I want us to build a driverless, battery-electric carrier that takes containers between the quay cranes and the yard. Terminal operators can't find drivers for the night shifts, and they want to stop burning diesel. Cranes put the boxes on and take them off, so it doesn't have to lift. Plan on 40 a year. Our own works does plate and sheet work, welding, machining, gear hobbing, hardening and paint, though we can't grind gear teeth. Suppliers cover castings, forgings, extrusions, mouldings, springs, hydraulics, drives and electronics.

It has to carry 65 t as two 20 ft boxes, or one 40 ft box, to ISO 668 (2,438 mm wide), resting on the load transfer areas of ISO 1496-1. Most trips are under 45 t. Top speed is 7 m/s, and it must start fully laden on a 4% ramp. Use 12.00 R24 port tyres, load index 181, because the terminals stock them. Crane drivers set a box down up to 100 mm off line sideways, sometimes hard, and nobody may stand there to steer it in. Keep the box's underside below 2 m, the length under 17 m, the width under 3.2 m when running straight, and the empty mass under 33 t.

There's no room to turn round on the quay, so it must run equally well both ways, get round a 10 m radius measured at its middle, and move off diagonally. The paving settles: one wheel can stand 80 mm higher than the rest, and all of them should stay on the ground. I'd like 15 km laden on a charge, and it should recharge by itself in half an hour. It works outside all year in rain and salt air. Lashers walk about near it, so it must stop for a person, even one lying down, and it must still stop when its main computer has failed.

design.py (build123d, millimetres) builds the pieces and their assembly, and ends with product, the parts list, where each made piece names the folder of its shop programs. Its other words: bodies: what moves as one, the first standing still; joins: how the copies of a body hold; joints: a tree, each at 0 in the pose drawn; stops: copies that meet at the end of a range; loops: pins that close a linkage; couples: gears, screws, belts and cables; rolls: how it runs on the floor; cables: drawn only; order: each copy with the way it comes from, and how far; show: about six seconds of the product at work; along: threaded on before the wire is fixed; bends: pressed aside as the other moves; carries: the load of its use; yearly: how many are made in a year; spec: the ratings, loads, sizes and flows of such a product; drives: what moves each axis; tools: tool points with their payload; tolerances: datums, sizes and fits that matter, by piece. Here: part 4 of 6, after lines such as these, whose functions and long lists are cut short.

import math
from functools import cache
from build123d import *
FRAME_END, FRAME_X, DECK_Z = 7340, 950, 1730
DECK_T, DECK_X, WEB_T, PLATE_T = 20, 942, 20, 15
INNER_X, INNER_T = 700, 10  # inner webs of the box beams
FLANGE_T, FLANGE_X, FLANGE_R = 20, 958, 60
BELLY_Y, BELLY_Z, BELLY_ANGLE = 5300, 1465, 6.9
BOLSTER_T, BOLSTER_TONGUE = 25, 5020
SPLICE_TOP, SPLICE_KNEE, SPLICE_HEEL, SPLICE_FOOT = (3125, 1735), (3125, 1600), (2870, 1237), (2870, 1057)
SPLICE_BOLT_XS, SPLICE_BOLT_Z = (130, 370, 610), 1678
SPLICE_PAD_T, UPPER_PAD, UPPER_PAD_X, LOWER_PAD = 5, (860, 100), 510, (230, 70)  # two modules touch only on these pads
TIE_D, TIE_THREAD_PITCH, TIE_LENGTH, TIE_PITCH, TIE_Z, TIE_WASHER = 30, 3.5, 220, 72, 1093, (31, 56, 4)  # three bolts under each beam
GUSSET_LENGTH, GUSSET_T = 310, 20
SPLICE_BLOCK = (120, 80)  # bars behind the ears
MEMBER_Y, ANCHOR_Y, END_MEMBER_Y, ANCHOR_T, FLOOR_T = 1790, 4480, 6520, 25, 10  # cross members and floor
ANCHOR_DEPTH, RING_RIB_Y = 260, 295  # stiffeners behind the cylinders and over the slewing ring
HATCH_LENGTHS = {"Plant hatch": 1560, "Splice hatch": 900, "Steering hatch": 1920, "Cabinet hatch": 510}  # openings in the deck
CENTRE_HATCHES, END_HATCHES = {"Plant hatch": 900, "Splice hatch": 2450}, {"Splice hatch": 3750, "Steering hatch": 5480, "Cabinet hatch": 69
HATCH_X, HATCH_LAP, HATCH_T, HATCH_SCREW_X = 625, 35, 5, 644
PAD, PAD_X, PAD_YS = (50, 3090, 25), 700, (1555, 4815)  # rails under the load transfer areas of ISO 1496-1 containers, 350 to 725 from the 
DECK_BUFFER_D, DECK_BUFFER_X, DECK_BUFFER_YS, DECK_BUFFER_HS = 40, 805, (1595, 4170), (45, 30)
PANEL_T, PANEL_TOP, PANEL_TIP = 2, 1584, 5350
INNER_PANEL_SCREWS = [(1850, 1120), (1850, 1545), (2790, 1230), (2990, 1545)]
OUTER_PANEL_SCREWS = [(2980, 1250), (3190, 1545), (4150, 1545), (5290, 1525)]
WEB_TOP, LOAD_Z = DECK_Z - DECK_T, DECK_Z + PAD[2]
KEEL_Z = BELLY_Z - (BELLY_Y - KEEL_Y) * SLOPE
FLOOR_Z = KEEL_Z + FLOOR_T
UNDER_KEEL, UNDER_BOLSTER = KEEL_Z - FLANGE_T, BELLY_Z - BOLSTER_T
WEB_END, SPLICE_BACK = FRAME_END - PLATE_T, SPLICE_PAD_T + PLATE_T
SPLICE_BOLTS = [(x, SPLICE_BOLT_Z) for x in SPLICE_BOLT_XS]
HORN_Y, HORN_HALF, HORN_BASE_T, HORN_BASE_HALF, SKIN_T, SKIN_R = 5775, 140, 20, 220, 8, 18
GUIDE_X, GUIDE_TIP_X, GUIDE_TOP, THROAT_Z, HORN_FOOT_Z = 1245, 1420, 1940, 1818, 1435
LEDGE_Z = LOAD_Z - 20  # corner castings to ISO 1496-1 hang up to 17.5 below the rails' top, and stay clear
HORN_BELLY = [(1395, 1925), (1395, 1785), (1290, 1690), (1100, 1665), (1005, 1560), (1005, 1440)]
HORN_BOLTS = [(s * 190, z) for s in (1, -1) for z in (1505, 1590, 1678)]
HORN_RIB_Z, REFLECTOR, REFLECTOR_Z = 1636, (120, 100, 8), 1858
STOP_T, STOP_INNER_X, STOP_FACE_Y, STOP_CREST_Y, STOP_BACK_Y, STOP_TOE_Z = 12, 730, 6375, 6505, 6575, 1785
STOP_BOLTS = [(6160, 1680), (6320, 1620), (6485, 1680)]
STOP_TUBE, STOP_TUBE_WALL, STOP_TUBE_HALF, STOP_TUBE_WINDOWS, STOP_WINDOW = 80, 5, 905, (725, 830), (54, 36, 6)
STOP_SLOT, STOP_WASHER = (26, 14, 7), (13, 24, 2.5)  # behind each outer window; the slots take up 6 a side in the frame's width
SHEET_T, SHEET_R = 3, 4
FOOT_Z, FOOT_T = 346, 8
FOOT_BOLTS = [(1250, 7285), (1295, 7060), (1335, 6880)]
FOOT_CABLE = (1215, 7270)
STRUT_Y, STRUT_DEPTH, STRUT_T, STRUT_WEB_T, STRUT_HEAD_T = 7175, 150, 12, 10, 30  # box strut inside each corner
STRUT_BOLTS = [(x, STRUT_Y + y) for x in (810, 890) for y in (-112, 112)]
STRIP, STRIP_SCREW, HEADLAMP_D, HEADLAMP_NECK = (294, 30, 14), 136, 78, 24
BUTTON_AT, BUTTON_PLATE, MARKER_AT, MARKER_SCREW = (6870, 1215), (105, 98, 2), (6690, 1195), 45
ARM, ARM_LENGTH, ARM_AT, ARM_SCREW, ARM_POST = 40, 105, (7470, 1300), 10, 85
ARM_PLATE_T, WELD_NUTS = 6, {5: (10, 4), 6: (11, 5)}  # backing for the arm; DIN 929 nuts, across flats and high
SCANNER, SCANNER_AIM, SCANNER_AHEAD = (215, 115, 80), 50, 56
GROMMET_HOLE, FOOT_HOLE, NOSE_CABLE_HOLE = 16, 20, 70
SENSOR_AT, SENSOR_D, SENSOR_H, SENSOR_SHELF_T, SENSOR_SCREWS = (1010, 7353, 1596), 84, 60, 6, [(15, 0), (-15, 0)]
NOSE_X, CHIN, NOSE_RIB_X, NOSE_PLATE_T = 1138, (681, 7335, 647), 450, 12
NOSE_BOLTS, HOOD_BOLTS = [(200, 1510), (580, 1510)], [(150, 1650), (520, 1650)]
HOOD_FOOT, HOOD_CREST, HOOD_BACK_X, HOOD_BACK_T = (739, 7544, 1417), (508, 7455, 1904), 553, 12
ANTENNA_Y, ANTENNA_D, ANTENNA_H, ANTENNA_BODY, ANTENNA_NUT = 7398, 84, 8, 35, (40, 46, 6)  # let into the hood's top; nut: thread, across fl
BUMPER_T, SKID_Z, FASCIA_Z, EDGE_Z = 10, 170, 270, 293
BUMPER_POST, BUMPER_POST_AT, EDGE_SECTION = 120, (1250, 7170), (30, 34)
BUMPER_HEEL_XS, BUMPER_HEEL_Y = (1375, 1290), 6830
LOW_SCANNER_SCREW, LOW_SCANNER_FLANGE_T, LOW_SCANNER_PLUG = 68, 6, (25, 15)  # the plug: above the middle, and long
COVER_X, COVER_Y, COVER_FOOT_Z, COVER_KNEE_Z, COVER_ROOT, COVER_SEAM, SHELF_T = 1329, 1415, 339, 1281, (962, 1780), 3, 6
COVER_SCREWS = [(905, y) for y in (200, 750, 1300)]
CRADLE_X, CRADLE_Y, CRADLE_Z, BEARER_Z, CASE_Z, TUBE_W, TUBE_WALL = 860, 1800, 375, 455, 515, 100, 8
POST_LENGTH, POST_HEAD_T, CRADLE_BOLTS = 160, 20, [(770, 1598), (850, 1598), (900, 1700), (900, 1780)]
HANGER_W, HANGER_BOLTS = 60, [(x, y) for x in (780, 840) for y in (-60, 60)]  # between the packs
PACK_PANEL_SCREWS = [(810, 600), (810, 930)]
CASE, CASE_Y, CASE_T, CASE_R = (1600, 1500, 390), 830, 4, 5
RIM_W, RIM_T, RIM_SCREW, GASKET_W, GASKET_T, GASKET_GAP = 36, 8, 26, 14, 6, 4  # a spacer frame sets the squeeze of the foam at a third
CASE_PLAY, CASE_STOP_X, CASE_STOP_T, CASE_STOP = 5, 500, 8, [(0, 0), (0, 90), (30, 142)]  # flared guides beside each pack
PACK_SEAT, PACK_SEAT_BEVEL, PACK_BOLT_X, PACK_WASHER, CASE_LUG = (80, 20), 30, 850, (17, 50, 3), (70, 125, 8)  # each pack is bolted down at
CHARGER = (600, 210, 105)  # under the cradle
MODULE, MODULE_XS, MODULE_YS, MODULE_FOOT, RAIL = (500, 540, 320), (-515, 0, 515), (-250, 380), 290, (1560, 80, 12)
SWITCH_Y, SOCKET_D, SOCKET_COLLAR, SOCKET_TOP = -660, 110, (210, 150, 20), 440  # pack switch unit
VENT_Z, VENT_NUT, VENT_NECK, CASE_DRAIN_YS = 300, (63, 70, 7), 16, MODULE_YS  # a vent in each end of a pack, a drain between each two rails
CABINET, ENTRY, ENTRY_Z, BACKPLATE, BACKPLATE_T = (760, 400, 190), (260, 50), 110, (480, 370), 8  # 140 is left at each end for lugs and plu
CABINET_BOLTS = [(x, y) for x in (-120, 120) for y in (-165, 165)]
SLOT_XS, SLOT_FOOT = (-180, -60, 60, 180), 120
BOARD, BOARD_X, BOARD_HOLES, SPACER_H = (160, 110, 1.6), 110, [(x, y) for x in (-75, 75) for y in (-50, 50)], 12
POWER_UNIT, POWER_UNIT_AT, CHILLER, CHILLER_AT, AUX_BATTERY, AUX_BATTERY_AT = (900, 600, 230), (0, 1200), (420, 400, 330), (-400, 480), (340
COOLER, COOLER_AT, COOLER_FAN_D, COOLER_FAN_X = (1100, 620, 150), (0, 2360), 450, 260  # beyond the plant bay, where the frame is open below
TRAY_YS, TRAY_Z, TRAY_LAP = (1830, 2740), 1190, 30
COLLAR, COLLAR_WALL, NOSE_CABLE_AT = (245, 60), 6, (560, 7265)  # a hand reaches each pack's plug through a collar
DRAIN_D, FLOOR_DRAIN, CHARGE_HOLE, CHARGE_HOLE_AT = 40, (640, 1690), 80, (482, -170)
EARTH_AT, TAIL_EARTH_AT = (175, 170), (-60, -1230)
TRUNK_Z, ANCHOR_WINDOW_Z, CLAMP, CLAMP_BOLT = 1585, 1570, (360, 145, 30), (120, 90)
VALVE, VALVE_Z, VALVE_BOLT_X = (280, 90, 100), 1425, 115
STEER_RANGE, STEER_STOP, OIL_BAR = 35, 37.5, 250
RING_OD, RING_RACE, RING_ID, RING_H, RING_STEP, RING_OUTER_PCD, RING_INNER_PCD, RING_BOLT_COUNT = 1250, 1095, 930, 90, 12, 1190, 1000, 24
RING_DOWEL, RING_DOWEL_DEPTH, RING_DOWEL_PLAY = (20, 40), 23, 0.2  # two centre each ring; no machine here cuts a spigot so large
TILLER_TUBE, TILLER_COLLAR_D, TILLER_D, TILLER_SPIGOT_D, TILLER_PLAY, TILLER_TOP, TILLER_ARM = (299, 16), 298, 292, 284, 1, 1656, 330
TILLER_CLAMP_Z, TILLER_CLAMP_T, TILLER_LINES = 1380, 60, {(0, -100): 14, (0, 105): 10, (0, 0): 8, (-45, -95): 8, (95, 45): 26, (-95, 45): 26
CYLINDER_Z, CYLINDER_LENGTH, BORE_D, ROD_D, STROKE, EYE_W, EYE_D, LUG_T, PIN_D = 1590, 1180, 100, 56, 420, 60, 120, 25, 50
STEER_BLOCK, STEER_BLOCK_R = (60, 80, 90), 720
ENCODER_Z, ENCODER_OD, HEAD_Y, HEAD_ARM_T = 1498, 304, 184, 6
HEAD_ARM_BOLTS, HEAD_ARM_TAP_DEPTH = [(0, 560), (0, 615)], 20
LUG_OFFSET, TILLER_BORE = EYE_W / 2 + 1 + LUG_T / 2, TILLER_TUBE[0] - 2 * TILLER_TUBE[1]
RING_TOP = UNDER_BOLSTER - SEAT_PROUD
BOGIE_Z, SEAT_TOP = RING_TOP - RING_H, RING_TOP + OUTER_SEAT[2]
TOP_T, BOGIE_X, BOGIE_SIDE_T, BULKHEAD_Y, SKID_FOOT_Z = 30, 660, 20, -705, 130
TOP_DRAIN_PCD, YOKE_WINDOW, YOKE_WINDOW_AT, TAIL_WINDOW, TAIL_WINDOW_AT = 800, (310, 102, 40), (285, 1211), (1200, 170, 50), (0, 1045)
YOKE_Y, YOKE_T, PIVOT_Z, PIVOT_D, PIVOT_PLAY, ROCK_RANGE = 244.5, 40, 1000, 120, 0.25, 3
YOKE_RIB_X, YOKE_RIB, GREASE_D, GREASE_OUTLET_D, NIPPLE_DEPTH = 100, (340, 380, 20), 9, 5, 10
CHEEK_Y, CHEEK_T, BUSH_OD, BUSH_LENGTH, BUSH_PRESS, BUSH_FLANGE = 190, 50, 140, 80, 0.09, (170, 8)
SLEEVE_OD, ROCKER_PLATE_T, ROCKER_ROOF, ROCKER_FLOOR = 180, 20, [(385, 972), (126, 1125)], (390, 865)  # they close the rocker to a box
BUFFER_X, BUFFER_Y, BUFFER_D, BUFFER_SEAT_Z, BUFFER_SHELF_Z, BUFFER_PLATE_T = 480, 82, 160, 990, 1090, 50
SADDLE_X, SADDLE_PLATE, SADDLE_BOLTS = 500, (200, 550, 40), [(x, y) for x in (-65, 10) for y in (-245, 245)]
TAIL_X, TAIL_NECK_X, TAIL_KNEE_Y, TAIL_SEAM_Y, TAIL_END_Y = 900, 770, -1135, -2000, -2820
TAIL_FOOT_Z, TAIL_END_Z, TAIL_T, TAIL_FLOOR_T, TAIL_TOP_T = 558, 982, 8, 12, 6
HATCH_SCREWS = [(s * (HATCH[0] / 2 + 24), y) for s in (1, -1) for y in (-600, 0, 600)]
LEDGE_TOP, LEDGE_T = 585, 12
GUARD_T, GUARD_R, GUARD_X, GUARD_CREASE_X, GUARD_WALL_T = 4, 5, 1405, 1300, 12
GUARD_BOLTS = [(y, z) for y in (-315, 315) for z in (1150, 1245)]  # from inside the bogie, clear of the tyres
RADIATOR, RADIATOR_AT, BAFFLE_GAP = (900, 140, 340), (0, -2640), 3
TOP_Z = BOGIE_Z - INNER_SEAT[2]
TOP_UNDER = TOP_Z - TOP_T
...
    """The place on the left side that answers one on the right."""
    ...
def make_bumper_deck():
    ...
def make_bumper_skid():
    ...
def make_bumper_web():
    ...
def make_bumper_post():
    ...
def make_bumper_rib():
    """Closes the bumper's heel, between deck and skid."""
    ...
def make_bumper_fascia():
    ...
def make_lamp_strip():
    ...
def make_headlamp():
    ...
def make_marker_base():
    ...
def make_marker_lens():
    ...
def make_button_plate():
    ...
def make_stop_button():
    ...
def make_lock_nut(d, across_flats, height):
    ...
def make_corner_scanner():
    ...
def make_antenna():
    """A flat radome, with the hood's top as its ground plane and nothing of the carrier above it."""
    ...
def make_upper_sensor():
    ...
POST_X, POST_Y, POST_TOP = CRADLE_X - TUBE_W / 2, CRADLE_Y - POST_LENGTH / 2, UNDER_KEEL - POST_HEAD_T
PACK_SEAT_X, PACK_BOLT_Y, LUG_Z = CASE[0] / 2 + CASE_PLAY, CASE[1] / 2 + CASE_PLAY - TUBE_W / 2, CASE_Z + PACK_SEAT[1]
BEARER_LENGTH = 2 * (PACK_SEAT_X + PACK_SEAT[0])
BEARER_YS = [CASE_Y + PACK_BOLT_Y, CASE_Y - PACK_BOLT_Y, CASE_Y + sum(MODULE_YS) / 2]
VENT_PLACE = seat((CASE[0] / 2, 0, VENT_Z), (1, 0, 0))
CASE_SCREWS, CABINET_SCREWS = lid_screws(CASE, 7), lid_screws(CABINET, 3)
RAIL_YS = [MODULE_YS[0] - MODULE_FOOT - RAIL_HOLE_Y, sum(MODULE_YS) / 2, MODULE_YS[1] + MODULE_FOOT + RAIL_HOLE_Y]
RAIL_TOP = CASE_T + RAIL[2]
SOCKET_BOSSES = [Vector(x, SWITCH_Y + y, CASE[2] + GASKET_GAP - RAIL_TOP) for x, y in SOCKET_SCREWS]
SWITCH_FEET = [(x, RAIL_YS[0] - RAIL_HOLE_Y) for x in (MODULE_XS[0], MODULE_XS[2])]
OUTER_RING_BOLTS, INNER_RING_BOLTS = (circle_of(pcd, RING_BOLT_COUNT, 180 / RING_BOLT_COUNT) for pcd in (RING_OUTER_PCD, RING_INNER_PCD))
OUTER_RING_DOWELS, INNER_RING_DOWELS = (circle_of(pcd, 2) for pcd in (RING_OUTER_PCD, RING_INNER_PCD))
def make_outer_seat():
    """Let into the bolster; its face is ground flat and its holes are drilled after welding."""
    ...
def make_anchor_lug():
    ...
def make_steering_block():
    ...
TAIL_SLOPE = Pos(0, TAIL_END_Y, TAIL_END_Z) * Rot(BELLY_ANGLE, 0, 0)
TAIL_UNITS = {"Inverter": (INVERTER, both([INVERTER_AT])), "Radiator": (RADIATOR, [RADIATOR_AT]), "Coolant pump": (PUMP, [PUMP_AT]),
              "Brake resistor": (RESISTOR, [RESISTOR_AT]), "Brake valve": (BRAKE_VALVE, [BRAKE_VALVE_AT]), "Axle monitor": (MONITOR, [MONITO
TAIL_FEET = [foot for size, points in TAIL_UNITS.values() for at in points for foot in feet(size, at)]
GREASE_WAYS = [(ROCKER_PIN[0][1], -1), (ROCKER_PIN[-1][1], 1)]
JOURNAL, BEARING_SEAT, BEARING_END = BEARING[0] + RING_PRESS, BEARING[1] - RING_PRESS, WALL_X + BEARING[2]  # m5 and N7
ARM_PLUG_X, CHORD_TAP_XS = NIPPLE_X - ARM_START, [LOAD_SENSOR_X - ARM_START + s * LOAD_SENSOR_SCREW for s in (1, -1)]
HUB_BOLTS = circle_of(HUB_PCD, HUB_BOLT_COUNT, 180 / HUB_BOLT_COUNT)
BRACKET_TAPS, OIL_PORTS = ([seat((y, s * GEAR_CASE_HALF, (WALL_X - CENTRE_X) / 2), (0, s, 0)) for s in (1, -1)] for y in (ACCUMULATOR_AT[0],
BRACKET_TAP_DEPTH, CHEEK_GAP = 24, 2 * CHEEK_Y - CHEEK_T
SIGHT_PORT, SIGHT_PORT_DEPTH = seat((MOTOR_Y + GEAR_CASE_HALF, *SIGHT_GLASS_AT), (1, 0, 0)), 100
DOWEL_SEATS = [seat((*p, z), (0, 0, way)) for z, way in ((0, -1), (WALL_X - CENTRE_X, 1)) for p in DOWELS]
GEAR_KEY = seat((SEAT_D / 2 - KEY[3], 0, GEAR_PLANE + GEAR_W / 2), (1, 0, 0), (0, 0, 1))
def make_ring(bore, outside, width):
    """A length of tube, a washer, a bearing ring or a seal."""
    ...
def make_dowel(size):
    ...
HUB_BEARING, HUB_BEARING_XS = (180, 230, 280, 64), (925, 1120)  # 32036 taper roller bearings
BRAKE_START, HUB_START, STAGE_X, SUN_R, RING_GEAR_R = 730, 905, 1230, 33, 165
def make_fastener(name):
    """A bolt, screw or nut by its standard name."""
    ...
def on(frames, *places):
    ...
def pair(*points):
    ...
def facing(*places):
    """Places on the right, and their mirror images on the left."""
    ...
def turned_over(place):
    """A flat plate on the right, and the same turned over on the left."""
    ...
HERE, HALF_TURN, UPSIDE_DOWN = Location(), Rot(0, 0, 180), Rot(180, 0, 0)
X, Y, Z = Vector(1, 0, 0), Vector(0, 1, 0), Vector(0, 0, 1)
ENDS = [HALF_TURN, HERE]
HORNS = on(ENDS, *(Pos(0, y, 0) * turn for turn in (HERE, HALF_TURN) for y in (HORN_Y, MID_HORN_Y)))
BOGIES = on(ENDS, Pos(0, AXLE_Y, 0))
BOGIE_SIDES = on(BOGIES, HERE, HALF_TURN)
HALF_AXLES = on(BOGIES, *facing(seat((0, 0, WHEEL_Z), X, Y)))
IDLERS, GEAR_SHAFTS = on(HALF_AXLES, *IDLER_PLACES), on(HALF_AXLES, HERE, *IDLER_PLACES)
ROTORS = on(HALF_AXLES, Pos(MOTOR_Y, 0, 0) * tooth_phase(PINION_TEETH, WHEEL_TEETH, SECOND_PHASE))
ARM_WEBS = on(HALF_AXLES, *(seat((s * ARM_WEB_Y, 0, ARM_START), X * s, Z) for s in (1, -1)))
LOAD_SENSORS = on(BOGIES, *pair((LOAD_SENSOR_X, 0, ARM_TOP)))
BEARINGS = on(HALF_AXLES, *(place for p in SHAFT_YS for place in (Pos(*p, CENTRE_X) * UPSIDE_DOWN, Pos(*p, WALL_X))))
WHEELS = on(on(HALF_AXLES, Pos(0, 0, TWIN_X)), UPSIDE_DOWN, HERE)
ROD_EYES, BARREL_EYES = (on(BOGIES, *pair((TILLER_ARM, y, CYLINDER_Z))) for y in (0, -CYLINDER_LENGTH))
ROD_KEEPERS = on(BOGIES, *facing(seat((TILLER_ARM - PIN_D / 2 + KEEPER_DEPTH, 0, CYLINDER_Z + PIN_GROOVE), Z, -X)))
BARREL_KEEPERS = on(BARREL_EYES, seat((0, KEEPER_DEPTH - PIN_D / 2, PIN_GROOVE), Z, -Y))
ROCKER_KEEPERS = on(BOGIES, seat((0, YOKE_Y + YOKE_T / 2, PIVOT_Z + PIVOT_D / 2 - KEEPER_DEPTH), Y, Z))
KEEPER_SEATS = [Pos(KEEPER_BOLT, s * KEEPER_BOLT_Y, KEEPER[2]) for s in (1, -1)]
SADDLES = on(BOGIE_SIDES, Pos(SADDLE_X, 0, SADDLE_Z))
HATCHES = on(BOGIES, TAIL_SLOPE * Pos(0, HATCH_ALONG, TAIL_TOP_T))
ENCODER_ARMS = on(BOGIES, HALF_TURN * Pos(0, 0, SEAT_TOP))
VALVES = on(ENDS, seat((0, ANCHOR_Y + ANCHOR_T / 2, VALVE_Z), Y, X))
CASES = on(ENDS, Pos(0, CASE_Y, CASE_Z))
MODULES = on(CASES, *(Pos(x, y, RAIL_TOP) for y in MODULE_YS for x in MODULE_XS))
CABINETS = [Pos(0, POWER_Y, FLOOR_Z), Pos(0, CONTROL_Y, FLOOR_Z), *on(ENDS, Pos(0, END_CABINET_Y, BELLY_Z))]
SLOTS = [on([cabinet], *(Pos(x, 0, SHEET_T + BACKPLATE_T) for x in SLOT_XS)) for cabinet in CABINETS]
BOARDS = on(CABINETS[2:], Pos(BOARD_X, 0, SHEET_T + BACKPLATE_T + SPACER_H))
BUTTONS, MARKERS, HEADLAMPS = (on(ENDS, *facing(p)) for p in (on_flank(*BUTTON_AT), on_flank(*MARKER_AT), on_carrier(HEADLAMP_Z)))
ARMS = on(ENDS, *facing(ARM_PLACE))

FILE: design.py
SCANNERS = on(ENDS, *facing(ARM_PLACE * Pos(ARM_POST, 0, ARM / 2) * Rot(0, 0, SCANNER_AIM)))
REFLECTORS = on(HORNS, seat((HORN_BELLY[0][0], 0, REFLECTOR_Z), X, Y))
LONG_EDGES, SHORT_EDGES = on(ENDS, LONG_EDGE_PLACE), on(ENDS, *facing(SHORT_EDGE_PLACE))
BLOCK_ANGLE = STEER_STOP + 2 * math.degrees(math.atan(STEER_BLOCK[0] / (2 * STEER_BLOCK_R - STEER_BLOCK[1])))
WEB_X, INNER_WEB_X, PANEL_X = FRAME_X - WEB_T / 2, INNER_X + INNER_T / 2, FRAME_X + PANEL_T / 2
GUSSET_XS = (INNER_X + GUSSET_T / 2, FLANGE_X - GUSSET_T / 2)
EDGE_SEAT = Pos(0, 0, 8)
ANCHOR_BACK_Y = ANCHOR_Y - (ANCHOR_T + ANCHOR_DEPTH) / 2
SPLICE_BLOCKS, SPLICE_BLOCK_Y = on([HERE, HALF_TURN], Pos(SPLICE_BLOCK_X, 0, TIE_Z)), SPLICE_BACK + SPLICE_BLOCK[0] / 2
TIES = on(ENDS, *facing(*(seat((SPLICE_BLOCK_X + x, SPLICE_FOOT[0] + SPLICE_BACK + SPLICE_BLOCK[0], TIE_Z), Y) for x in TIE_XS)))
UPPER_PADS, LOWER_PADS = ([on(ENDS, *facing(seat((x, y - s * SPLICE_PAD_T, z), Y * s, X))) for s in (1, -1)]
                          for x, y, z in ((UPPER_PAD_X, SPLICE_TOP[0], SPLICE_BOLT_Z), (SPLICE_BLOCK_X, SPLICE_FOOT[0], TIE_Z)))
STOP_TUBE_SEATS = on(ENDS, *facing(seat((STOP_TUBE_WINDOWS[1], STOP_BACK_Y + STOP_TUBE_WALL, STOP_TUBE_Z), Y)))
VENTS = on(on(CASES, HERE, HALF_TURN), VENT_PLACE)
DECK_HATCHES = [*CENTRE_HATCHES.items(), *END_HATCHES.items()]
STRUTS = on(on(ENDS, Pos(0, STRUT_Y, 0)), HERE, HALF_TURN)
PACK_CORNERS = on(ENDS, *(Pos(0, CASE_Y + s * PACK_BOLT_Y, 0) * turn for s in (1, -1) for turn in (HERE, HALF_TURN)))
CHARGER_PLACE = Pos(0, 0, BEARER_Z) * UPSIDE_DOWN
CLAMPS = on(ENDS, *(seat((0, y, z), -Y, X) for y, z in ((MEMBER_Y - PLATE_T / 2, TRUNK_Z), (ANCHOR_Y - ANCHOR_T / 2, ANCHOR_WINDOW_Z))))
STRIPS, BEHIND_SHEET = on(ENDS, *facing(*STRIP_PLACES)), Pos(0, 0, -SHEET_T) * UPSIDE_DOWN
ARM_PLATE, GASKET_DROP = on_flank(*ARM_AT, SHEET_T + ARM_PLATE_T / 2), (GASKET_T - GASKET_GAP) / 2
ROCKER_PINS = on(BOGIES, seat((0, 0, PIVOT_Z), Y, Z))
PORTS, SIGHT_PORTS = (on(on(HALF_AXLES, Pos(0, 0, CENTRE_X)), *ports) for ports in (OIL_PORTS, [SIGHT_PORT]))

PLACES = {
    "Centre web": on(ENDS, Pos(WEB_X, 0, 0)),
    "Centre inner web": on(ENDS, Pos(INNER_WEB_X, 0, 0)),
    "Centre flange": ENDS,
    "Centre deck": [Pos(0, 0, WEB_TOP)],
    "Cross member": [Pos(0, y, 0) for y in (-MEMBER_Y, 0, MEMBER_Y)],
    "Plant floor": [Pos(0, 0, KEEL_Z)],
    "Floor collar": on(ENDS, Pos(0, CASE_Y + SWITCH_Y, FLOOR_Z)),
    "Floor grommet": [Pos(*CHARGE_HOLE_AT, FLOOR_Z)],
    "Cooler tray": [Pos(0, 0, TRAY_Z)],
    "Centre splice": ENDS,
    "Centre upper pad": UPPER_PADS[0],
    "Centre lower pad": LOWER_PADS[0],
    "Centre gusset": on(ENDS, *pair(*((x, 0, 0) for x in GUSSET_XS))),
    "Centre splice block": on(on(ENDS, Pos(0, SPLICE_FOOT[0] - SPLICE_BLOCK_Y, 0)), *SPLICE_BLOCKS),
    "Landing pad": on(ENDS, *pair(*((PAD_X, y, DECK_Z) for y in PAD_YS))),
    "End web": on(ENDS, *pair((WEB_X, 0, 0))),
    "End inner web": on(ENDS, *pair((INNER_WEB_X, 0, 0))),
    "End flange": on(on(ENDS, *pair(((INNER_X + FLANGE_X) / 2, SPLICE_HEEL[0] + SPLICE_BACK, belly(SPLICE_HEEL[0] + SPLICE_BACK)))), Rot(BELLY_ANGLE, 0, 0)),
    "Bolster": on(BOGIES, Pos(0, 0, UNDER_BOLSTER)),
    "End deck": on(ENDS, Pos(0, 0, WEB_TOP)),
    "Anchor member": on(ENDS, Pos(0, ANCHOR_Y, 0)),
    "Anchor flange": on(ENDS, Pos(0, ANCHOR_BACK_Y, belly(ANCHOR_Y))),
    "Anchor rib": on(ENDS, *pair((TILLER_ARM, ANCHOR_BACK_Y, belly(ANCHOR_Y) + FLANGE_T))),
    "Ring rib": on(BOGIE_SIDES, *(Pos(0, s * RING_RIB_Y, 0) for s in (1, -1))),
    "Middle ring rib": BOGIE_SIDES,
    "Outer seat": on(BOGIES, Pos(0, 0, RING_TOP)),
    "Outer ring dowel": on(BOGIES, *(Pos(*p, RING_TOP - RING_DOWEL[1] / 2) for p in OUTER_RING_DOWELS)),
    "Anchor lug": on(BARREL_EYES, Pos(0, 0, -LUG_OFFSET), Pos(0, 0, LUG_OFFSET)),
    "End member": on(ENDS, Pos(0, END_MEMBER_Y, 0)),
    "End plate": on(ENDS, Pos(0, FRAME_END - PLATE_T / 2, 0)),
    "End splice": ENDS,
    "End upper pad": UPPER_PADS[1],
    "End lower pad": LOWER_PADS[1],
    "End gusset": on(ENDS, *pair(*((x, 0, 0) for x in GUSSET_XS))),
    "End splice block": on(on(ENDS, Pos(0, SPLICE_FOOT[0] + SPLICE_BLOCK_Y, 0)), *SPLICE_BLOCKS),
    "Sensor shelf": on(ENDS, *turned_over(Pos(*SENSOR_AT[:2], SENSOR_AT[2] - SENSOR_SHELF_T / 2))),
    "Steering stop": on(BOGIES, *(Rot(0, 0, s * BLOCK_ANGLE) * Pos(0, -STEER_BLOCK_R, UNDER_BOLSTER - STEER_BLOCK[2]) for s in (1, -1))),
    "Splice bolt": on(ENDS, *facing(*(seat((x, SPLICE_TOP[0] + SPLICE_BACK, z), Y) for x, z in SPLICE_BOLTS))),
    "Splice nut": on(ENDS, *facing(*(seat((x, SPLICE_TOP[0] - SPLICE_BACK, z), -Y) for x, z in SPLICE_BOLTS))),
    "Tie washer": TIES,
    "Tie bolt": on(TIES, Pos(0, 0, TIE_WASHER[2])),
    **{name: on(ENDS, *(Pos(0, y, DECK_Z) for kind, y in DECK_HATCHES if kind == name)) for name in HATCH_LENGTHS},
    "Deck screw": on(ENDS, *(Pos(*p, DECK_Z + HATCH_T) for hatch in DECK_HATCHES for p in hatch_screws(*hatch))),
    "Centre deck buffer": on(ENDS, *pair((DECK_BUFFER_X, DECK_BUFFER_YS[0], DECK_Z))),
    "End deck buffer": on(ENDS, *pair((DECK_BUFFER_X, DECK_BUFFER_YS[1], DECK_Z))),
    "Cable clamp": CLAMPS,
    "Clamp screw": on(CLAMPS, *pair((*CLAMP_BOLT, CLAMP[2]))),
    "Bolster grommet": on(ENDS, *pair((*NOSE_CABLE_AT, BELLY_Z))),
    "Inner side panel": on(ENDS, *pair((PANEL_X, 0, 0))),
    "Outer side panel": on(ENDS, *pair((PANEL_X, 0, 0))),
    "Side panel screw": on(ENDS, *facing(*(seat((FRAME_X + PANEL_T, *p), X) for p in INNER_PANEL_SCREWS + OUTER_PANEL_SCREWS))),

    "Horn base": HORNS,
    "Horn cheek": on(HORNS, *(Pos(0, s * (HORN_HALF + PLATE_T / 2), 0) for s in (1, -1))),
    "Horn ramp": HORNS,
    "Horn ledge": on(HORNS, Pos(HORN_ROOT, 0, LEDGE_Z)),
    "Horn belly": HORNS,
    "Horn rib": on(on(HORNS, Pos(HORN_ROOT, 0, HORN_RIB_Z)), *(turn * Pos(0, HORN_HALF + PLATE_T, 0) for turn in (HERE, UPSIDE_DOWN))),
    "Horn foot": on(HORNS, Pos(HORN_ROOT, 0, HORN_FOOT_Z)),
    "Horn plug": on(HORNS, HORN_PLUG),
    "Horn bolt": on(HORNS, *(seat((HORN_ROOT, *p), X) for p in HORN_BOLTS)),
    "Reflector": REFLECTORS,
    "Reflector screw": on(REFLECTORS, Pos(0, 0, REFLECTOR[2])),
    "Stop side": on(ENDS, *pair((FRAME_X + STOP_T / 2, 0, 0))),
    "Stop cheek": on(ENDS, *pair((STOP_INNER_X + STOP_T / 2, 0, 0))),
    "Stop ramp": on(ENDS, *pair((STOP_X, 0, 0))),
    "Stop back": on(on(on(ENDS, Pos(0, STOP_BACK_Y - STOP_T / 2, DECK_Z)), HERE, HALF_TURN), Pos(STOP_X, 0, 0)),
    "Stop tube": on(ENDS, Pos(0, STOP_BACK_Y + STOP_TUBE / 2, STOP_TUBE_Z)),
    "Stop tube washer": STOP_TUBE_SEATS,
    "Stop tube screw": on(STOP_TUBE_SEATS, Pos(0, 0, STOP_WASHER[2])),
    "Stop bolt": on(ENDS, *facing(*(seat((FRAME_X + STOP_T, *p), X) for p in STOP_BOLTS))),

    "Corner fairing right": ENDS,
    "Corner fairing left": ENDS,
    "Fairing foot": on(ENDS, *turned_over(Pos(0, 0, FOOT_Z - FOOT_T / 2))),
    "Fairing strut": on(on(ENDS, Pos(0, STRUT_Y + STRUT_GAP + STRUT_T / 2, 0)), HERE, HALF_TURN),
    "Strut back": on(on(ENDS, Pos(0, STRUT_Y - STRUT_GAP - STRUT_T / 2, 0)), HERE, HALF_TURN),
    "Strut outer web": STRUTS,
    "Strut inner web": STRUTS,
    "Strut head": on(ENDS, *turned_over(Pos(0, 0, UNDER_BOLSTER - STRUT_HEAD_T / 2))),
    "Strut bolt": on(ENDS, *facing(*(seat((*p, UNDER_BOLSTER - STRUT_HEAD_T), -Z) for p in STRUT_BOLTS))),
    "Lamp carrier right": ENDS,
    "Lamp carrier left": ENDS,
    "Carrier screw": on(ENDS, *facing(*LIP_SCREWS)),
    "Return screw": on(ENDS, *facing(*RETURN_SCREWS)),
    "Lip nut": on(on(ENDS, *facing(*LIP_SCREWS)), Pos(0, 0, -SHEET_T - WELD_NUTS[6][1])),
    "Return nut": on(on(ENDS, *facing(*RETURN_SCREWS)), Pos(0, 0, -SHEET_T) * BEHIND_SHEET),
    "Sheet grommet": on(ENDS, *facing(*FLANK_GLANDS, ROOF_GLAND)),
    "Foot grommet": on(ENDS, *pair((*FOOT_CABLE, FOOT_Z))),
    "Red lamp": on(ENDS, *facing(STRIP_PLACES[0])),
    "Amber lamp": on(ENDS, *facing(STRIP_PLACES[1])),
    "Lamp screw": on(STRIPS, *pair((STRIP_SCREW, 0, STRIP[2] / 2))),
    "Lamp nut": on(on(STRIPS, *pair((STRIP_SCREW, 0, 0))), BEHIND_SHEET),
    "Headlamp": HEADLAMPS,
    "Headlamp nut": on(HEADLAMPS, BEHIND_SHEET),
    "Marker base": MARKERS,
    "Marker lens": MARKERS,
    "Marker screw": on(MARKERS, *(Pos(0, s * MARKER_SCREW, 10) for s in (1, -1))),
    "Marker nut": on(MARKERS, *(Pos(0, s * MARKER_SCREW, 0) * BEHIND_SHEET for s in (1, -1))),
    "Button plate": BUTTONS,
    "Stop button": BUTTONS,
    "Button nut": on(BUTTONS, BEHIND_SHEET),
    "Scanner arm": ARMS,
    "Arm plate": on(ENDS, ARM_PLATE, mirrored(ARM_PLATE) * UPSIDE_DOWN),
    "Arm screw": on(on(ENDS, *facing(*ARM_SCREWS)), Pos(0, 0, -ARM_PLATE_T) * BEHIND_SHEET),
    "Corner scanner": SCANNERS,
    "Scanner screw": on(ARMS, Pos(ARM_POST, 0, -ARM / 2) * UPSIDE_DOWN),
    "Upper sensor": on(ENDS, *pair(SENSOR_AT)),
    "Sensor screw": on(on(ENDS, *pair(SENSOR_AT)), *(Pos(*p, -SENSOR_SHELF_T) * UPSIDE_DOWN for p in SENSOR_SCREWS)),
    "Antenna": on(ENDS, ANTENNA_PLACE),
    "Antenna nut": on(ENDS, ANTENNA_PLACE * BEHIND_SHEET),
    "End panel": ENDS,
    "Panel screw": on(ENDS, *NOSE_SCREWS),
    "Panel nut": on(on(ENDS, *NOSE_SCREWS), BEHIND_SHEET),
    "Panel rib": on(ENDS, *pair((NOSE_RIB_X, 0, 0))),
    "Panel plate": on(ENDS, Pos(0, FRAME_END + NOSE_PLATE_T / 2, 0)),
    "End panel bolt": on(ENDS, *(seat((x, WEB_END, z), -Y) for x, z in both(NOSE_BOLTS))),
    "Hood": ENDS,
    "Hood back": on(ENDS, Pos(0, FRAME_END + HOOD_BACK_T / 2, 0)),
    "Lamp recess": on(ENDS, BAR_LAMP_PLACE),
    "Bar lamp": on(ENDS, BAR_LAMP_PLACE),
    "Bar lamp screw": on(on(ENDS, BAR_LAMP_PLACE), *pair((STRIP_SCREW, 0, STRIP[2] / 2))),
    "Bar lamp nut": on(on(on(ENDS, BAR_LAMP_PLACE), *pair((STRIP_SCREW, 0, 0))), BEHIND_SHEET),
    "Hood bolt": on(ENDS, *(seat((x, WEB_END, z), -Y) for x, z in both(HOOD_BOLTS))),
    "Bumper deck": on(ENDS, Pos(0, 0, BUMPER_Z)),
    "Bumper skid": on(ENDS, Pos(0, 0, SKID_Z)),
    "Bumper web": on(ENDS, Pos(0, 0, SKID_Z + BUMPER_T)),
    "Bumper post": on(ENDS, *pair((*BUMPER_POST_AT, SKID_Z + BUMPER_T))),
    "Bumper rib": on(ENDS, *pair((sum(BUMPER_HEEL_XS) / 2, BUMPER_HEEL_Y, SKID_Z + BUMPER_T))),
    "Bumper fascia": ENDS,
    "Bumper bolt": on(ENDS, *pair(*((*p, FOOT_Z) for p in FOOT_BOLTS))),

    "Bumper nut": on(on(ENDS, *pair(*((*p, BUMPER_Z) for p in FOOT_BOLTS))), UPSIDE_DOWN),
    "Low scanner": on(ENDS, LOW_SCANNER_PLACE),
    "Low scanner screw": on(on(ENDS, LOW_SCANNER_PLACE), *pair((LOW_SCANNER_SCREW, 0, LOW_SCANNER_FLANGE_T))),
    "Long safety edge": LONG_EDGES,
    "Short safety edge": SHORT_EDGES,
    "Edge screw": on(ENDS, *on([LONG_EDGE_PLACE * EDGE_SEAT], *edge_screws(LONG_EDGE)), *on(facing(SHORT_EDGE_PLACE * EDGE_SEAT), *edge_screws(SHORT_EDGE))),

    "Mid cover right": ENDS,
    "Mid cover left": ENDS,
    "Cover shelf": on(ENDS, *turned_over(Pos(0, 0, UNDER_KEEL - SHELF_T / 2))),
    "Cover rib": on(on(ENDS, Pos(0, 50, 0)), HERE, HALF_TURN),
    "Cover bolt": on(ENDS, *facing(*(seat((*p, UNDER_KEEL - SHELF_T), -Z) for p in COVER_SCREWS))),
    "Cradle side": on(ENDS, seat((POST_X, TUBE_W - CRADLE_Y, (CRADLE_Z + BEARER_Z) / 2), Y, X)),
    "Cradle end": on(ENDS, seat((-CRADLE_X, CRADLE_Y - TUBE_W / 2, (CRADLE_Z + CASE_Z) / 2), X, Y)),
    "Cradle bearer": on(ENDS, *(seat((-BEARER_LENGTH / 2, y, (BEARER_Z + CASE_Z) / 2), X, Y) for y in BEARER_YS)),
    "Case stop": on(on(on(ENDS, Pos(0, CASE_Y, 0)), HERE, HALF_TURN), *pair((CASE_STOP_X, PACK_BOLT_Y + TUBE_W / 2, BEARER_Z))),
    "Pack seat": on(PACK_CORNERS, Pos(PACK_SEAT_X, 0, CASE_Z)),
    "Case lug": on(PACK_CORNERS, Pos(0, 0, LUG_Z)),
    "Pack washer": on(PACK_CORNERS, Pos(PACK_BOLT_X, 0, LUG_Z + CASE_LUG[2])),
    "Pack bolt": on(PACK_CORNERS, Pos(PACK_BOLT_X, 0, LUG_Z + CASE_LUG[2] + PACK_WASHER[2])),
    "Cradle hanger": on(ENDS, Pos(POST_X, 0, BEARER_Z)),
    "Hanger head": on(ENDS, Pos(0, 0, POST_TOP)),
    "Hanger bolt": on(ENDS, *(seat((*p, POST_TOP), -Z) for p in HANGER_BOLTS)),
    "Charging contact": [CHARGER_PLACE],
    "Contact bolt": on([CHARGER_PLACE], *(Pos(*p, 8) for p in feet(CHARGER))),
    "Cradle post": on(ENDS, *pair((POST_X, POST_Y, CASE_Z))),
    "Post head": on(ENDS, *turned_over(Pos(0, 0, UNDER_KEEL - POST_HEAD_T / 2))),
    "Post rib": on(on(ENDS, Pos(0, CRADLE_Y - POST_LENGTH + 22, 0)), HERE, HALF_TURN),
    "Cradle foot": on(ENDS, *pair((POST_X, CRADLE_Y - TUBE_W / 2, CRADLE_Z - PLATE_T))),
    "Cradle bolt": on(ENDS, *facing(*(seat((*p, POST_TOP), -Z) for p in CRADLE_BOLTS))),
    "Pack panel": on(ENDS, Pos(0, CRADLE_Y + SHEET_T / 2, 0)),
    "Pack panel screw": on(ENDS, *(seat((x, CRADLE_Y + SHEET_T, z), Y) for x, z in both(PACK_PANEL_SCREWS))),
    "Battery case": CASES,
    "Battery case end": on(CASES, HERE, HALF_TURN),
    "Pack vent": VENTS,
    "Vent nut": on(VENTS, Pos(0, 0, -CASE_T) * UPSIDE_DOWN),
    "Pack drain": on(CASES, *(Pos(0, y, CASE_T) for y in CASE_DRAIN_YS)),
    "Battery rim": on(CASES, Pos(0, 0, CASE[2] - RIM_T)),
    "Module rail": on(CASES, *(Pos(0, y, CASE_T) for y in RAIL_YS)),
    "Battery module": MODULES,
    "Pack switch": on(CASES, Pos(0, 0, RAIL_TOP)),
    "Module bolt": on(CASES, *(Pos(*p, RAIL_TOP + 8) for p in SWITCH_FEET + [(x, y + s * MODULE_FOOT) for y in MODULE_YS for x in MODULE_XS for s in (1, -1)])),
    "Battery lid spacer": on(CASES, Pos(0, 0, CASE[2])),
    "Battery gasket": on(CASES, Pos(0, 0, CASE[2] - GASKET_DROP)),
    "Socket gasket": on(CASES, Pos(0, SWITCH_Y, CASE[2] - GASKET_DROP)),
    "Battery lid": on(CASES, Pos(0, 0, CASE[2] + GASKET_GAP)),
    "Battery lid screw": on(CASES, *(Pos(*p, CASE[2] + GASKET_GAP + CASE_T) for p in CASE_SCREWS)),
    "Socket screw": on(CASES, *(Pos(boss + Z * (RAIL_TOP + CASE_T)) for boss in SOCKET_BOSSES)),

    "Cabinet": CABINETS,
    "Cabinet end": on(CABINETS, HERE, HALF_TURN),
    "Cabinet rim": on(CABINETS, Pos(0, 0, CABINET[2] - RIM_T)),
    "Cable entry": on(CABINETS, *facing(seat((CABINET[0] / 2, 0, ENTRY_Z), X, Y))),
    "Backplate": on(CABINETS, Pos(0, 0, SHEET_T)),
    "Cabinet bolt": on(CABINETS, *(Pos(*p, SHEET_T + BACKPLATE_T) for p in CABINET_BOLTS)),
    "Fuse block": [SLOTS[0][0]],
    "Converter": [SLOTS[0][1]],
    "Precharge unit": [SLOTS[0][2]],
    "Main contactors": [SLOTS[0][3]],
    "Vehicle controller": [SLOTS[1][0]],
    "Navigation computer": [SLOTS[1][1]],
    "Router": [SLOTS[1][2]],
    "Safety controller": [SLOTS[1][3]],
    "Ethernet switch": [SLOTS[2][0], SLOTS[3][0]],
    "Safety module": [SLOTS[2][1], SLOTS[3][1]],
    "Device screw": on([*SLOTS[0], *SLOTS[1], *SLOTS[2][:2], *SLOTS[3][:2]], *(Pos(0, s * SLOT_FOOT, 4) for s in (1, -1))),
    "Board spacer": on(BOARDS, *(Pos(*p, -SPACER_H) for p in BOARD_HOLES)),
    "IO board": BOARDS,
    "Board screw": on(BOARDS, *(Pos(*p, BOARD[2]) for p in BOARD_HOLES)),
    "Cabinet lid spacer": on(CABINETS, Pos(0, 0, CABINET[2])),
    "Cabinet gasket": on(CABINETS, Pos(0, 0, CABINET[2] - GASKET_DROP)),
    "Cabinet lid": on(CABINETS, Pos(0, 0, CABINET[2] + GASKET_GAP)),
    "Cabinet lid screw": on(CABINETS, *(Pos(*p, CABINET[2] + GASKET_GAP + SHEET_T) for p in CABINET_SCREWS)),
    "Hydraulic power unit": [Pos(*POWER_UNIT_AT, FLOOR_Z)],
    "Battery chiller": [Pos(*CHILLER_AT, FLOOR_Z)],
    "Auxiliary battery": [Pos(*AUX_BATTERY_AT, FLOOR_Z)],
    "Plant bolt": [Pos(*p, FLOOR_Z + 8) for p in PLANT_FEET],
    "Plant cooler": [Pos(*COOLER_AT, TRAY_Z + FLOOR_T)],
    "Cooler bolt": [Pos(*p, TRAY_Z + FLOOR_T + 8) for p in feet(COOLER, COOLER_AT)],
    "Earth bolt": [Pos(*p, FLOOR_Z) for p in EARTH_POINTS],

    "Outer ring": on(BOGIES, Pos(0, 0, BOGIE_Z)),
    "Inner ring": on(BOGIES, Pos(0, 0, BOGIE_Z)),
    "Outer ring bolt": on(BOGIES, *(Pos(*p, SEAT_TOP) for p in OUTER_RING_BOLTS)),
    "Inner ring bolt": on(BOGIES, *(Pos(*p, RING_TOP - RING_STEP) for p in INNER_RING_BOLTS)),
    "Inner seat": on(BOGIES, Pos(0, 0, TOP_Z)),
    "Inner ring dowel": on(BOGIES, *(Pos(*p, BOGIE_Z - RING_DOWEL[1] / 2) for p in INNER_RING_DOWELS)),
    "Tiller tube": on(BOGIES, Pos(0, 0, TOP_UNDER)),
    "Tiller trim": on(BOGIES, Pos(0, 0, TILLER_TOP)),
    "Tiller clamp": on(BOGIES, Pos(0, 0, TILLER_CLAMP_Z)),
    "Tiller plate": on(BOGIES, *(Pos(0, 0, CYLINDER_Z + s * LUG_OFFSET) for s in (-1, 1))),
    "Steering barrel": BARREL_EYES,
    "Steering rod": ROD_EYES,
    "Anchor pin": BARREL_EYES,
    "Tiller pin": ROD_EYES,
    "Anchor keeper": BARREL_KEEPERS,
    "Tiller keeper": ROD_KEEPERS,
    "Anchor keeper bolt": on(BARREL_KEEPERS, *KEEPER_SEATS),
    "Tiller keeper bolt": on(ROD_KEEPERS, *KEEPER_SEATS),
    "Steering valve": VALVES,
    "Valve bolt": on(VALVES, *pair((VALVE_BOLT_X, 0, 40))),
    "Steering lug": on(BOGIES, Pos(0, -STEER_BLOCK_R, TOP_Z)),
    "Encoder belt": on(BOGIES, Pos(0, 0, ENCODER_Z)),
    "Encoder arm": ENCODER_ARMS,
    "Encoder head": on(ENCODER_ARMS, Pos(0, HEAD_Y, HEAD_ARM_T)),
    "Encoder screw": on(ENCODER_ARMS, *pair((48, HEAD_Y, HEAD_ARM_T + 10))),
    "Encoder arm bolt": on(ENCODER_ARMS, *(Pos(*p, HEAD_ARM_T) for p in HEAD_ARM_BOLTS)),

    "Bogie top": on(BOGIES, Pos(0, 0, TOP_UNDER)),
    "Yoke": on(BOGIES, *(Pos(0, s * YOKE_Y, 0) for s in (-1, 1))),
    "Yoke rib": on(on(BOGIES, HALF_TURN, HERE), *pair((YOKE_RIB_X, YOKE_Y + YOKE_T / 2, TOP_UNDER))),
    "Bogie side": on(BOGIES, *pair((BOGIE_X - BOGIE_SIDE_T / 2, 0, 0))),
    "Buffer shelf": on(BOGIE_SIDES, Pos(0, 0, BUFFER_SHELF_Z)),
    "Buffer": on(BOGIE_SIDES, *(Pos(BUFFER_X, s * BUFFER_Y, BUFFER_SHELF_Z) for s in (1, -1))),
    "Yoke trim": on(BOGIES, *(seat((x, s * YOKE_Y, z), Y * s, X) for s in (-1, 1) for x, z in both([YOKE_WINDOW_AT]))),
    "Bulkhead trim": on(BOGIES, seat((TAIL_WINDOW_AT[0], BULKHEAD_Y - PLATE_T / 2, TAIL_WINDOW_AT[1]), Y, X)),
    "Bulkhead": on(BOGIES, Pos(0, BULKHEAD_Y - PLATE_T / 2, 0)),
    "Wheel ledge": on(BOGIES, *turned_over(Pos(0, 0, LEDGE_TOP - LEDGE_T / 2))),
    "Tail floor": on(BOGIES, Pos(0, 0, TAIL_FOOT_Z)),
    "Tail front right": BOGIES,
    "Tail front left": BOGIES,
    "Tail side": on(BOGIES, *pair((TAIL_X - TAIL_T / 2, 0, 0))),
    "Tail rib": on(BOGIES, Pos(0, TAIL_SEAM_Y, 0)),
    "Radiator baffle": on(BOGIES, Pos(0, RADIATOR_AT[1], 0)),
    "Tail end": on(BOGIES, Pos(0, TAIL_END_Y + TAIL_T / 2, 0)),
    "Tail top": on(BOGIES, TAIL_SLOPE),
    "Tail hatch": HATCHES,
    "Hatch screw": on(HATCHES, *(Pos(*p, SHEET_T) for p in HATCH_SCREWS)),
    **{name: on(BOGIES, *(Pos(*p, TAIL_FLOOR_Z) for p in points)) for name, (_, points) in TAIL_UNITS.items()},
    "Tail unit bolt": on(BOGIES, *(Pos(*p, TAIL_FLOOR_Z + 8) for p in TAIL_FEET)),
    "Tail earth bolt": on(BOGIES, Pos(*TAIL_EARTH_AT, TAIL_FLOOR_Z)),
    "Mudguard": BOGIE_SIDES,
    "Mudguard chamfer": BOGIE_SIDES,
    "Mudguard valance": on(BOGIES, *pair((GUARD_X + GUARD_T / 2, 0, 0))),
    "Mudguard wall": on(BOGIES, *pair((BOGIE_X + GUARD_WALL_T / 2, 0, 0))),
    "Mudguard bolt": on(BOGIE_SIDES, *(seat((BOGIE_X - BOGIE_SIDE_T, *p), -X) for p in GUARD_BOLTS)),

    "Rocker cheek": on(BOGIES, *(Pos(0, s * CHEEK_Y, 0) for s in (-1, 1))),
    "Rocker sleeve": on(BOGIES, seat((0, -CHEEK_GAP / 2, PIVOT_Z), Y)),
    "Rocker roof": BOGIES,
    "Rocker floor": on(BOGIES, Pos(0, 0, ROCKER_FLOOR[1])),
    "Rocker foot": SADDLES,
    "Buffer seat": on(BOGIES, *pair((BUFFER_X, 0, BUFFER_SEAT_Z - BUFFER_PLATE_T))),
    "Rocker bush": on(BOGIES, *(seat((0, s * (CHEEK_Y + CHEEK_T / 2 + BUSH_FLANGE[1]), PIVOT_Z), Y * -s) for s in (-1, 1))),
    "Rocker pin": ROCKER_PINS,
    "Grease nipple": on(ROCKER_PINS, *(seat((0, 0, end), Z * s) for end, s in GREASE_WAYS)),
    "Rocker keeper": ROCKER_KEEPERS,
    "Rocker keeper bolt": on(ROCKER_KEEPERS, *KEEPER_SEATS),
    "Saddle bolt": on(SADDLES, *(Pos(*p, SADDLE_PLATE[2]) for p in SADDLE_BOLTS)),
    "Axle pad": on(SADDLES, Pos(0, 0, -SADDLE_PLATE[2])),
    "Centre plate": HALF_AXLES[::2],
    "Case frame": on(HALF_AXLES, Pos(0, 0, CENTRE_X)),
    "Dowel": on(on(on(HALF_AXLES, Pos(0, 0, CENTRE_X)), *DOWEL_SEATS), Pos(0, 0, -DOWEL[1] / 2)),
    "Case wall": on(HALF_AXLES, Pos(0, 0, WALL_X)),
    "Arm dowel": on(HALF_AXLES, *(Pos(*p, WALL_OUT - DOWEL[1] / 2) for p in ARM_DOWELS)),
    "Arm foot": on(HALF_AXLES, Pos(0, 0, WALL_OUT)),
    "Arm bolt": on(HALF_AXLES, *(Pos(*p, ARM_START) for p in ARM_BOLTS)),
    "Arm chord": on(HALF_AXLES, *(seat((0, s * ARM_H / 2, ARM_START), Y * s, Z) for s in (1, -1))),
    "Arm web": ARM_WEBS,
    "Arm plug": on(ARM_WEBS, Pos(ARM_PLUG_X, 0, ARM_WEB_T)),
    "Load sensor": LOAD_SENSORS,
    "Load sensor screw": on(LOAD_SENSORS, *pair((LOAD_SENSOR_SCREW, 0, LOAD_SENSOR[2]))),
    "Axle flange": on(HALF_AXLES, Pos(0, 0, AXLE_END)),
    "Gear case bolt": on(HALF_AXLES, *(Pos(*p, WALL_OUT) for p in GEAR_CASE_BOLTS)),
    "Breather": [port for port in PORTS if port.position.Z > WHEEL_Z],
    "Oil plug": [port for port in PORTS if port.position.Z < WHEEL_Z],
    "Filler plug": [port for port in SIGHT_PORTS if port.position.Z > WHEEL_Z],
    "Sight glass": [port for port in SIGHT_PORTS if port.position.Z < WHEEL_Z],
    "Output shaft": HALF_AXLES,
    "Idler shaft": IDLERS,
    "Output gear": on(HALF_AXLES, Pos(0, 0, GEAR_PLANE)),
    "Gear wheel": on(IDLERS, Pos(0, 0, GEAR_PLANE)),
    "Gear key": on(GEAR_SHAFTS, GEAR_KEY),
    "Shaft spacer": on(GEAR_SHAFTS, Pos(0, 0, GEAR_PLANE + GEAR_W)),
    "Bearing inner": BEARINGS,
    "Bearing outer": BEARINGS,
    "Shaft seal": on(HALF_AXLES, Pos(0, 0, BEARING_END + 1)),
    "Motor stator": on(HALF_AXLES, Pos(MOTOR_Y, 0, 0)),
    "Motor rotor": ROTORS,
    "Motor pinion": on(ROTORS, Pos(0, 0, GEAR_PLANE)),
    "Pinion key": on(ROTORS, GEAR_KEY),
    "Motor bolt": on(HALF_AXLES, *(Pos(*p, WALL_OUT + MOTOR_FLANGE_T) for p in MOTOR_BOLTS)),
    "Brake accumulator": on(BOGIES, Pos(0, ACCUMULATOR_AT[0] + 90, ACCUMULATOR_AT[1])),
    "Accumulator bolt": on(BOGIES, *facing(seat(((WALL_X + CENTRE_X) / 2, ACCUMULATOR_AT[0], WHEEL_Z - GEAR_CASE_HALF - 10), -Z))),
    "Hub spindle": HALF_AXLES,
    "Wheel hub": HALF_AXLES,
    "Half shaft": HALF_AXLES,
    "Sleeve seal": on(HALF_AXLES, Pos(0, 0, SLEEVE_START)),
    "Hub bearing cone": on(HALF_AXLES, *(Pos(0, 0, x) for x in HUB_BEARING_XS)),
    "Hub bearing cup": on(HALF_AXLES, *(Pos(0, 0, x) for x in HUB_BEARING_XS)),
    "Hub seal": on(HALF_AXLES, Pos(0, 0, HUB_START - 22)),
    "Hub bolt": on(HALF_AXLES, *(Pos(*p, HUB_X + HUB_FLANGE_T) for p in HUB_BOLTS)),
    "Rim": WHEELS,
    "Tyre": on(WHEELS, Pos(0, 0, TWIN_OFFSET)),
    "Wheel nut": on(HALF_AXLES, *(Pos(*p, TWIN_X + DISC_T) for p in circle_of(STUD_PCD, STUD_COUNT))),
}

# Steel screws are class 10.9 and go in with medium threadlocker, which also seals the threads through a cabinet floor or gear case
FASTENERS = {
    "Splice bolt": "ISO4017 M24x70", "Splice nut": "ISO4032 M24", "Side panel screw": "ISO7380 M8x16", "Horn bolt": "ISO4017 M20x40", "Reflector screw": "ISO7380 M6x16",
    "Stop bolt": "ISO4017 M20x40", "Strut bolt": "ISO4017 M20x55", "Carrier screw": "ISO7380 M6x10", "Lamp screw": "ISO7380 M5x16", "Headlamp nut": "ISO4032 M24",
    "Marker screw": "ISO7380 M5x20", "Arm screw": "ISO4762 M8x25", "Scanner screw": "ISO4762 M10x55", "Sensor screw": "ISO4762 M6x16", "End panel bolt": "ISO4017 M12x30",
    "Bar lamp screw": "ISO7380 M5x16", "Hood bolt": "ISO4017 M12x30", "Bumper bolt": "ISO4762 M10x35", "Edge screw": "ISO7380 M6x16", "Cover bolt": "ISO4017 M12x25",
    "Cradle bolt": "ISO4017 M20x40", "Pack panel screw": "ISO7380 M8x16", "Module bolt": "ISO4762 M10x18", "Battery lid screw": "ISO4762 M6x16", "Cabinet bolt": "ISO4762 M10x25",
    "Device screw": "ISO4762 M6x10", "Board screw": "ISO4762 M3x8", "Cabinet lid screw": "ISO4762 M6x16", "Plant bolt": "ISO4017 M10x20", "Outer ring bolt": "ISO4017 M20x80",
    "Inner ring bolt": "ISO4017 M20x130", "Anchor keeper bolt": "ISO4017 M10x25", "Tiller keeper bolt": "ISO4017 M10x25", "Valve bolt": "ISO4762 M10x60",
    "Encoder screw": "ISO4762 M6x16", "Encoder arm bolt": "ISO4017 M10x20", "Hatch screw": "ISO7380 M6x10", "Tail unit bolt": "ISO4017 M10x20", "Mudguard bolt": "ISO4017 M12x35",
    "Rocker keeper bolt": "ISO4017 M10x25", "Saddle bolt": "ISO4017 M20x70", "Gear case bolt": "ISO4762 M16x170", "Motor bolt": "ISO4762 M16x200",
    "Accumulator bolt": "ISO4017 M12x25", "Hub bolt": "ISO4017 M20x70", "Stop tube screw": "ISO4762 M12x20", "Low scanner screw": "ISO4762 M6x16",
    "Socket screw": "ISO4762 M6x12", "Cooler bolt": "ISO4017 M10x20", "Load sensor screw": "ISO4762 M10x35",
    "Clamp screw": "ISO4762 M10x45", "Earth bolt": "ISO4017 M10x12", "Tail earth bolt": "ISO4017 M10x12", "Return screw": "ISO7380 M6x12",
    "Deck screw": "ISO7380 M8x20", "Hanger bolt": "ISO4017 M16x40", "Pack bolt": "ISO4017 M16x30", "Contact bolt": "ISO4017 M10x20", "Arm bolt": "ISO4017 M24x240",
    "Horn plug": "ISO4017 M12x16", "Bumper nut": "ISO4032 M10", "Panel screw": "ISO7380 M8x16", "Panel nut": "ISO4032 M8",
}


def placed(name, piece):
    return [place * piece for place in PLACES[name]]


def fasteners(name):
    return placed(name, make_fastener(FASTENERS[name]))


if __name__ == "__main__":
    assembly = Compound(children=[
        *placed("Centre web", make_centre_web()),  # Centre web
        *placed("Centre inner web", make_centre_inner_web()),  # Centre inner web
        *placed("Centre flange", make_centre_flange()),  # Centre flange
        *placed("Centre deck", make_centre_deck()),  # Centre deck
        *placed("Cross member", make_cross_member()),  # Cross member
        *placed("Plant floor", make_plant_floor()),  # Plant floor
        *placed("Floor collar", make_floor_collar()),  # Floor collar
        *placed("Floor grommet", make_grommet(CHARGE_HOLE, FLOOR_T, 70)),  # Floor grommet
        *placed("Cooler tray", make_cooler_tray()),  # Cooler tray
        *placed("Centre splice", make_centre_splice()),  # Centre splice
        *placed("Centre upper pad", make_upper_pad()),  # Centre upper pad
        *placed("Centre lower pad", make_lower_pad()),  # Centre lower pad
        *placed("Centre gusset", make_centre_gusset()),  # Centre gusset
        *placed("Centre splice block", make_centre_splice_block()),  # Centre splice block
        *placed("Landing pad", make_landing_pad()),  # Landing pad
        *placed("End web", make_end_web()),  # End web
        *placed("End inner web", make_end_inner_web()),  # End inner web
        *placed("End flange", make_end_flange()),  # End flange
        *placed("Bolster", make_bolster()),  # Bolster
        *placed("End deck", make_end_deck()),  # End deck
        *placed("Anchor member", make_anchor_member()),  # Anchor member
        *placed("Anchor flange", make_anchor_flange()),  # Anchor flange
        *placed("Anchor rib", make_anchor_rib()),  # Anchor rib
        *placed("Ring rib", make_ring_rib()),  # Ring rib
        *placed("Middle ring rib", make_middle_ring_rib()),  # Middle ring rib
        *placed("Outer seat", make_outer_seat()),  # Outer seat
        *placed("Outer ring dowel", make_dowel(RING_DOWEL)),  # Outer ring dowel
        *placed("Anchor lug", make_anchor_lug()),  # Anchor lug
        *placed("End member", make_end_member()),  # End member
        *placed("End plate", make_end_plate()),  # End plate
        *placed("End splice", make_end_splice()),  # End splice
        *placed("End upper pad", make_upper_pad()),  # End upper pad
        *placed("End lower pad", make_lower_pad()),  # End lower pad
        *placed("End gusset", make_end_gusset()),  # End gusset
        *placed("End splice block", make_end_splice_block()),  # End splice block
        *placed("Sensor shelf", make_sensor_shelf()),  # Sensor shelf
        *placed("Steering stop", make_steering_block()),  # Steering stop
        *fasteners("Splice bolt"),  # Splice bolt
        *fasteners("Splice nut"),  # Splice nut
        *placed("Tie washer", make_ring(*TIE_WASHER)),  # Tie washer
        *placed("Tie bolt", make_fastener(f"ISO4017 M{TIE_D}x{TIE_LENGTH}")),  # Tie bolt
        *placed("Plant hatch", make_deck_hatch("Plant hatch")),  # Plant hatch

        *placed("Splice hatch", make_deck_hatch("Splice hatch")),  # Splice hatch
        *placed("Steering hatch", make_deck_hatch("Steering hatch")),  # Steering hatch
        *placed("Cabinet hatch", make_deck_hatch("Cabinet hatch")),  # Cabinet hatch
        *fasteners("Deck screw"),  # Deck screw
        *placed("Centre deck buffer", make_deck_buffer(DECK_BUFFER_HS[0])),  # Centre deck buffer
        *placed("End deck buffer", make_deck_buffer(DECK_BUFFER_HS[1])),  # End deck buffer
        *placed("Cable clamp", make_cable_clamp()),  # Cable clamp
        *fasteners("Clamp screw"),  # Clamp screw
        *placed("Bolster grommet", make_grommet(NOSE_CABLE_HOLE, BOLSTER_T, 60)),  # Bolster grommet
        *placed("Inner side panel", make_inner_side_panel()),  # Inner side panel
        *placed("Outer side panel", make_outer_side_panel()),  # Outer side panel
        *fasteners("Side panel screw"),  # Side panel screw
        *placed("Horn base", make_horn_base()),  # Horn base
        *placed("Horn cheek", make_horn_cheek()),  # Horn cheek
        *placed("Horn ramp", make_horn_ramp()),  # Horn ramp
        *placed("Horn ledge", make_horn_ledge()),  # Horn ledge
        *placed("Horn belly", make_horn_belly()),  # Horn belly
        *placed("Horn rib", make_horn_rib()),  # Horn rib
        *placed("Horn foot", make_horn_foot()),  # Horn foot
        *fasteners("Horn plug"),  # Horn plug
        *fasteners("Horn bolt"),  # Horn bolt
        *placed("Reflector", make_reflector()),  # Reflector
        *fasteners("Reflector screw"),  # Reflector screw
        *placed("Stop side", make_stop_side()),  # Stop side
        *placed("Stop cheek", make_stop_cheek()),  # Stop cheek
        *placed("Stop ramp", make_stop_ramp()),  # Stop ramp
        *placed("Stop back", make_stop_back()),  # Stop back
        *placed("Stop tube", make_stop_tube()),  # Stop tube
        *placed("Stop tube washer", make_ring(*STOP_WASHER)),  # Stop tube washer
        *fasteners("Stop tube screw"),  # Stop tube screw
        *fasteners("Stop bolt"),  # Stop bolt
        *placed("Corner fairing right", make_corner_fairing_right()),  # Corner fairing right
        *placed("Corner fairing left", make_corner_fairing_left()),  # Corner fairing left
        *placed("Fairing foot", make_fairing_foot()),  # Fairing foot
        *placed("Fairing strut", make_fairing_strut()),  # Fairing strut
        *placed("Strut back", make_strut_back()),  # Strut back
        *placed("Strut outer web", make_strut_outer_web()),  # Strut outer web
        *placed("Strut inner web", make_strut_inner_web()),  # Strut inner web
        *placed("Strut head", make_strut_head()),  # Strut head
        *fasteners("Strut bolt"),  # Strut bolt
        *placed("Lamp carrier right", make_lamp_carrier_right()),  # Lamp carrier right
        *placed("Lamp carrier left", make_lamp_carrier_left()),  # Lamp carrier left
        *fasteners("Carrier screw"),  # Carrier screw
        *fasteners("Return screw"),  # Return screw
        *placed("Lip nut", make_weld_nut(6)),  # Lip nut
        *placed("Return nut", make_weld_nut(6)),  # Return nut
        *placed("Sheet grommet", make_grommet(GROMMET_HOLE, SHEET_T, 9)),  # Sheet grommet
        *placed("Foot grommet", make_grommet(FOOT_HOLE, FOOT_T, 14)),  # Foot grommet
        *placed("Red lamp", make_lamp_strip()),  # Red lamp
        *placed("Amber lamp", make_lamp_strip()),  # Amber lamp
        *fasteners("Lamp screw"),  # Lamp screw
        *placed("Lamp nut", make_weld_nut(5)),  # Lamp nut
        *placed("Headlamp", make_headlamp()),  # Headlamp
        *fasteners("Headlamp nut"),  # Headlamp nut
        *placed("Marker base", make_marker_base()),  # Marker base
        *placed("Marker lens", make_marker_lens()),  # Marker lens
        *fasteners("Marker screw"),  # Marker screw
        *placed("Marker nut", make_weld_nut(5)),  # Marker nut
        *placed("Button plate", make_button_plate()),  # Button plate
        *placed("Stop button", make_stop_button()),  # Stop button
        *placed("Button nut", make_lock_nut(22, 30, 6)),  # Button nut
        *placed("Scanner arm", make_scanner_arm()),  # Scanner arm
        *placed("Arm plate", make_arm_plate()),  # Arm plate
        *fasteners("Arm screw"),  # Arm screw
        *placed("Corner scanner", make_corner_scanner()),  # Corner scanner
        *fasteners("Scanner screw"),  # Scanner screw
        *placed("Upper sensor", make_upper_sensor()),  # Upper sensor
        *fasteners("Sensor screw"),  # Sensor screw
        *placed("Antenna", make_antenna()),  # Antenna
        *placed("Antenna nut", make_lock_nut(*ANTENNA_NUT)),  # Antenna nut
        *placed("End panel", make_end_panel()),  # End panel
        *fasteners("Panel screw"),  # Panel screw
        *fasteners("Panel nut"),  # Panel nut
        *placed("Panel rib", make_panel_rib()),  # Panel rib
        *placed("Panel plate", make_panel_plate()),  # Panel plate
        *fasteners("End panel bolt"),  # End panel bolt
        *placed("Hood", make_hood()),  # Hood
        *placed("Hood back", make_hood_back()),  # Hood back
        *placed("Lamp recess", make_lamp_recess()),  # Lamp recess
        *placed("Bar lamp", make_lamp_strip()),  # Bar lamp
        *fasteners("Bar lamp screw"),  # Bar lamp screw
        *placed("Bar lamp nut", make_weld_nut(5)),  # Bar lamp nut
        *fasteners("Hood bolt"),  # Hood bolt
        *placed("Bumper deck", make_bumper_deck()),  # Bumper deck
        *placed("Bumper skid", make_bumper_skid()),  # Bumper skid
        *placed("Bumper web", make_bumper_web()),  # Bumper web
        *placed("Bumper post", make_bumper_post()),  # Bumper post
        *placed("Bumper rib", make_bumper_rib()),  # Bumper rib
        *placed("Bumper fascia", make_bumper_fascia()),  # Bumper fascia
        *fasteners("Bumper bolt"),  # Bumper bolt
        *fasteners("Bumper nut"),  # Bumper nut
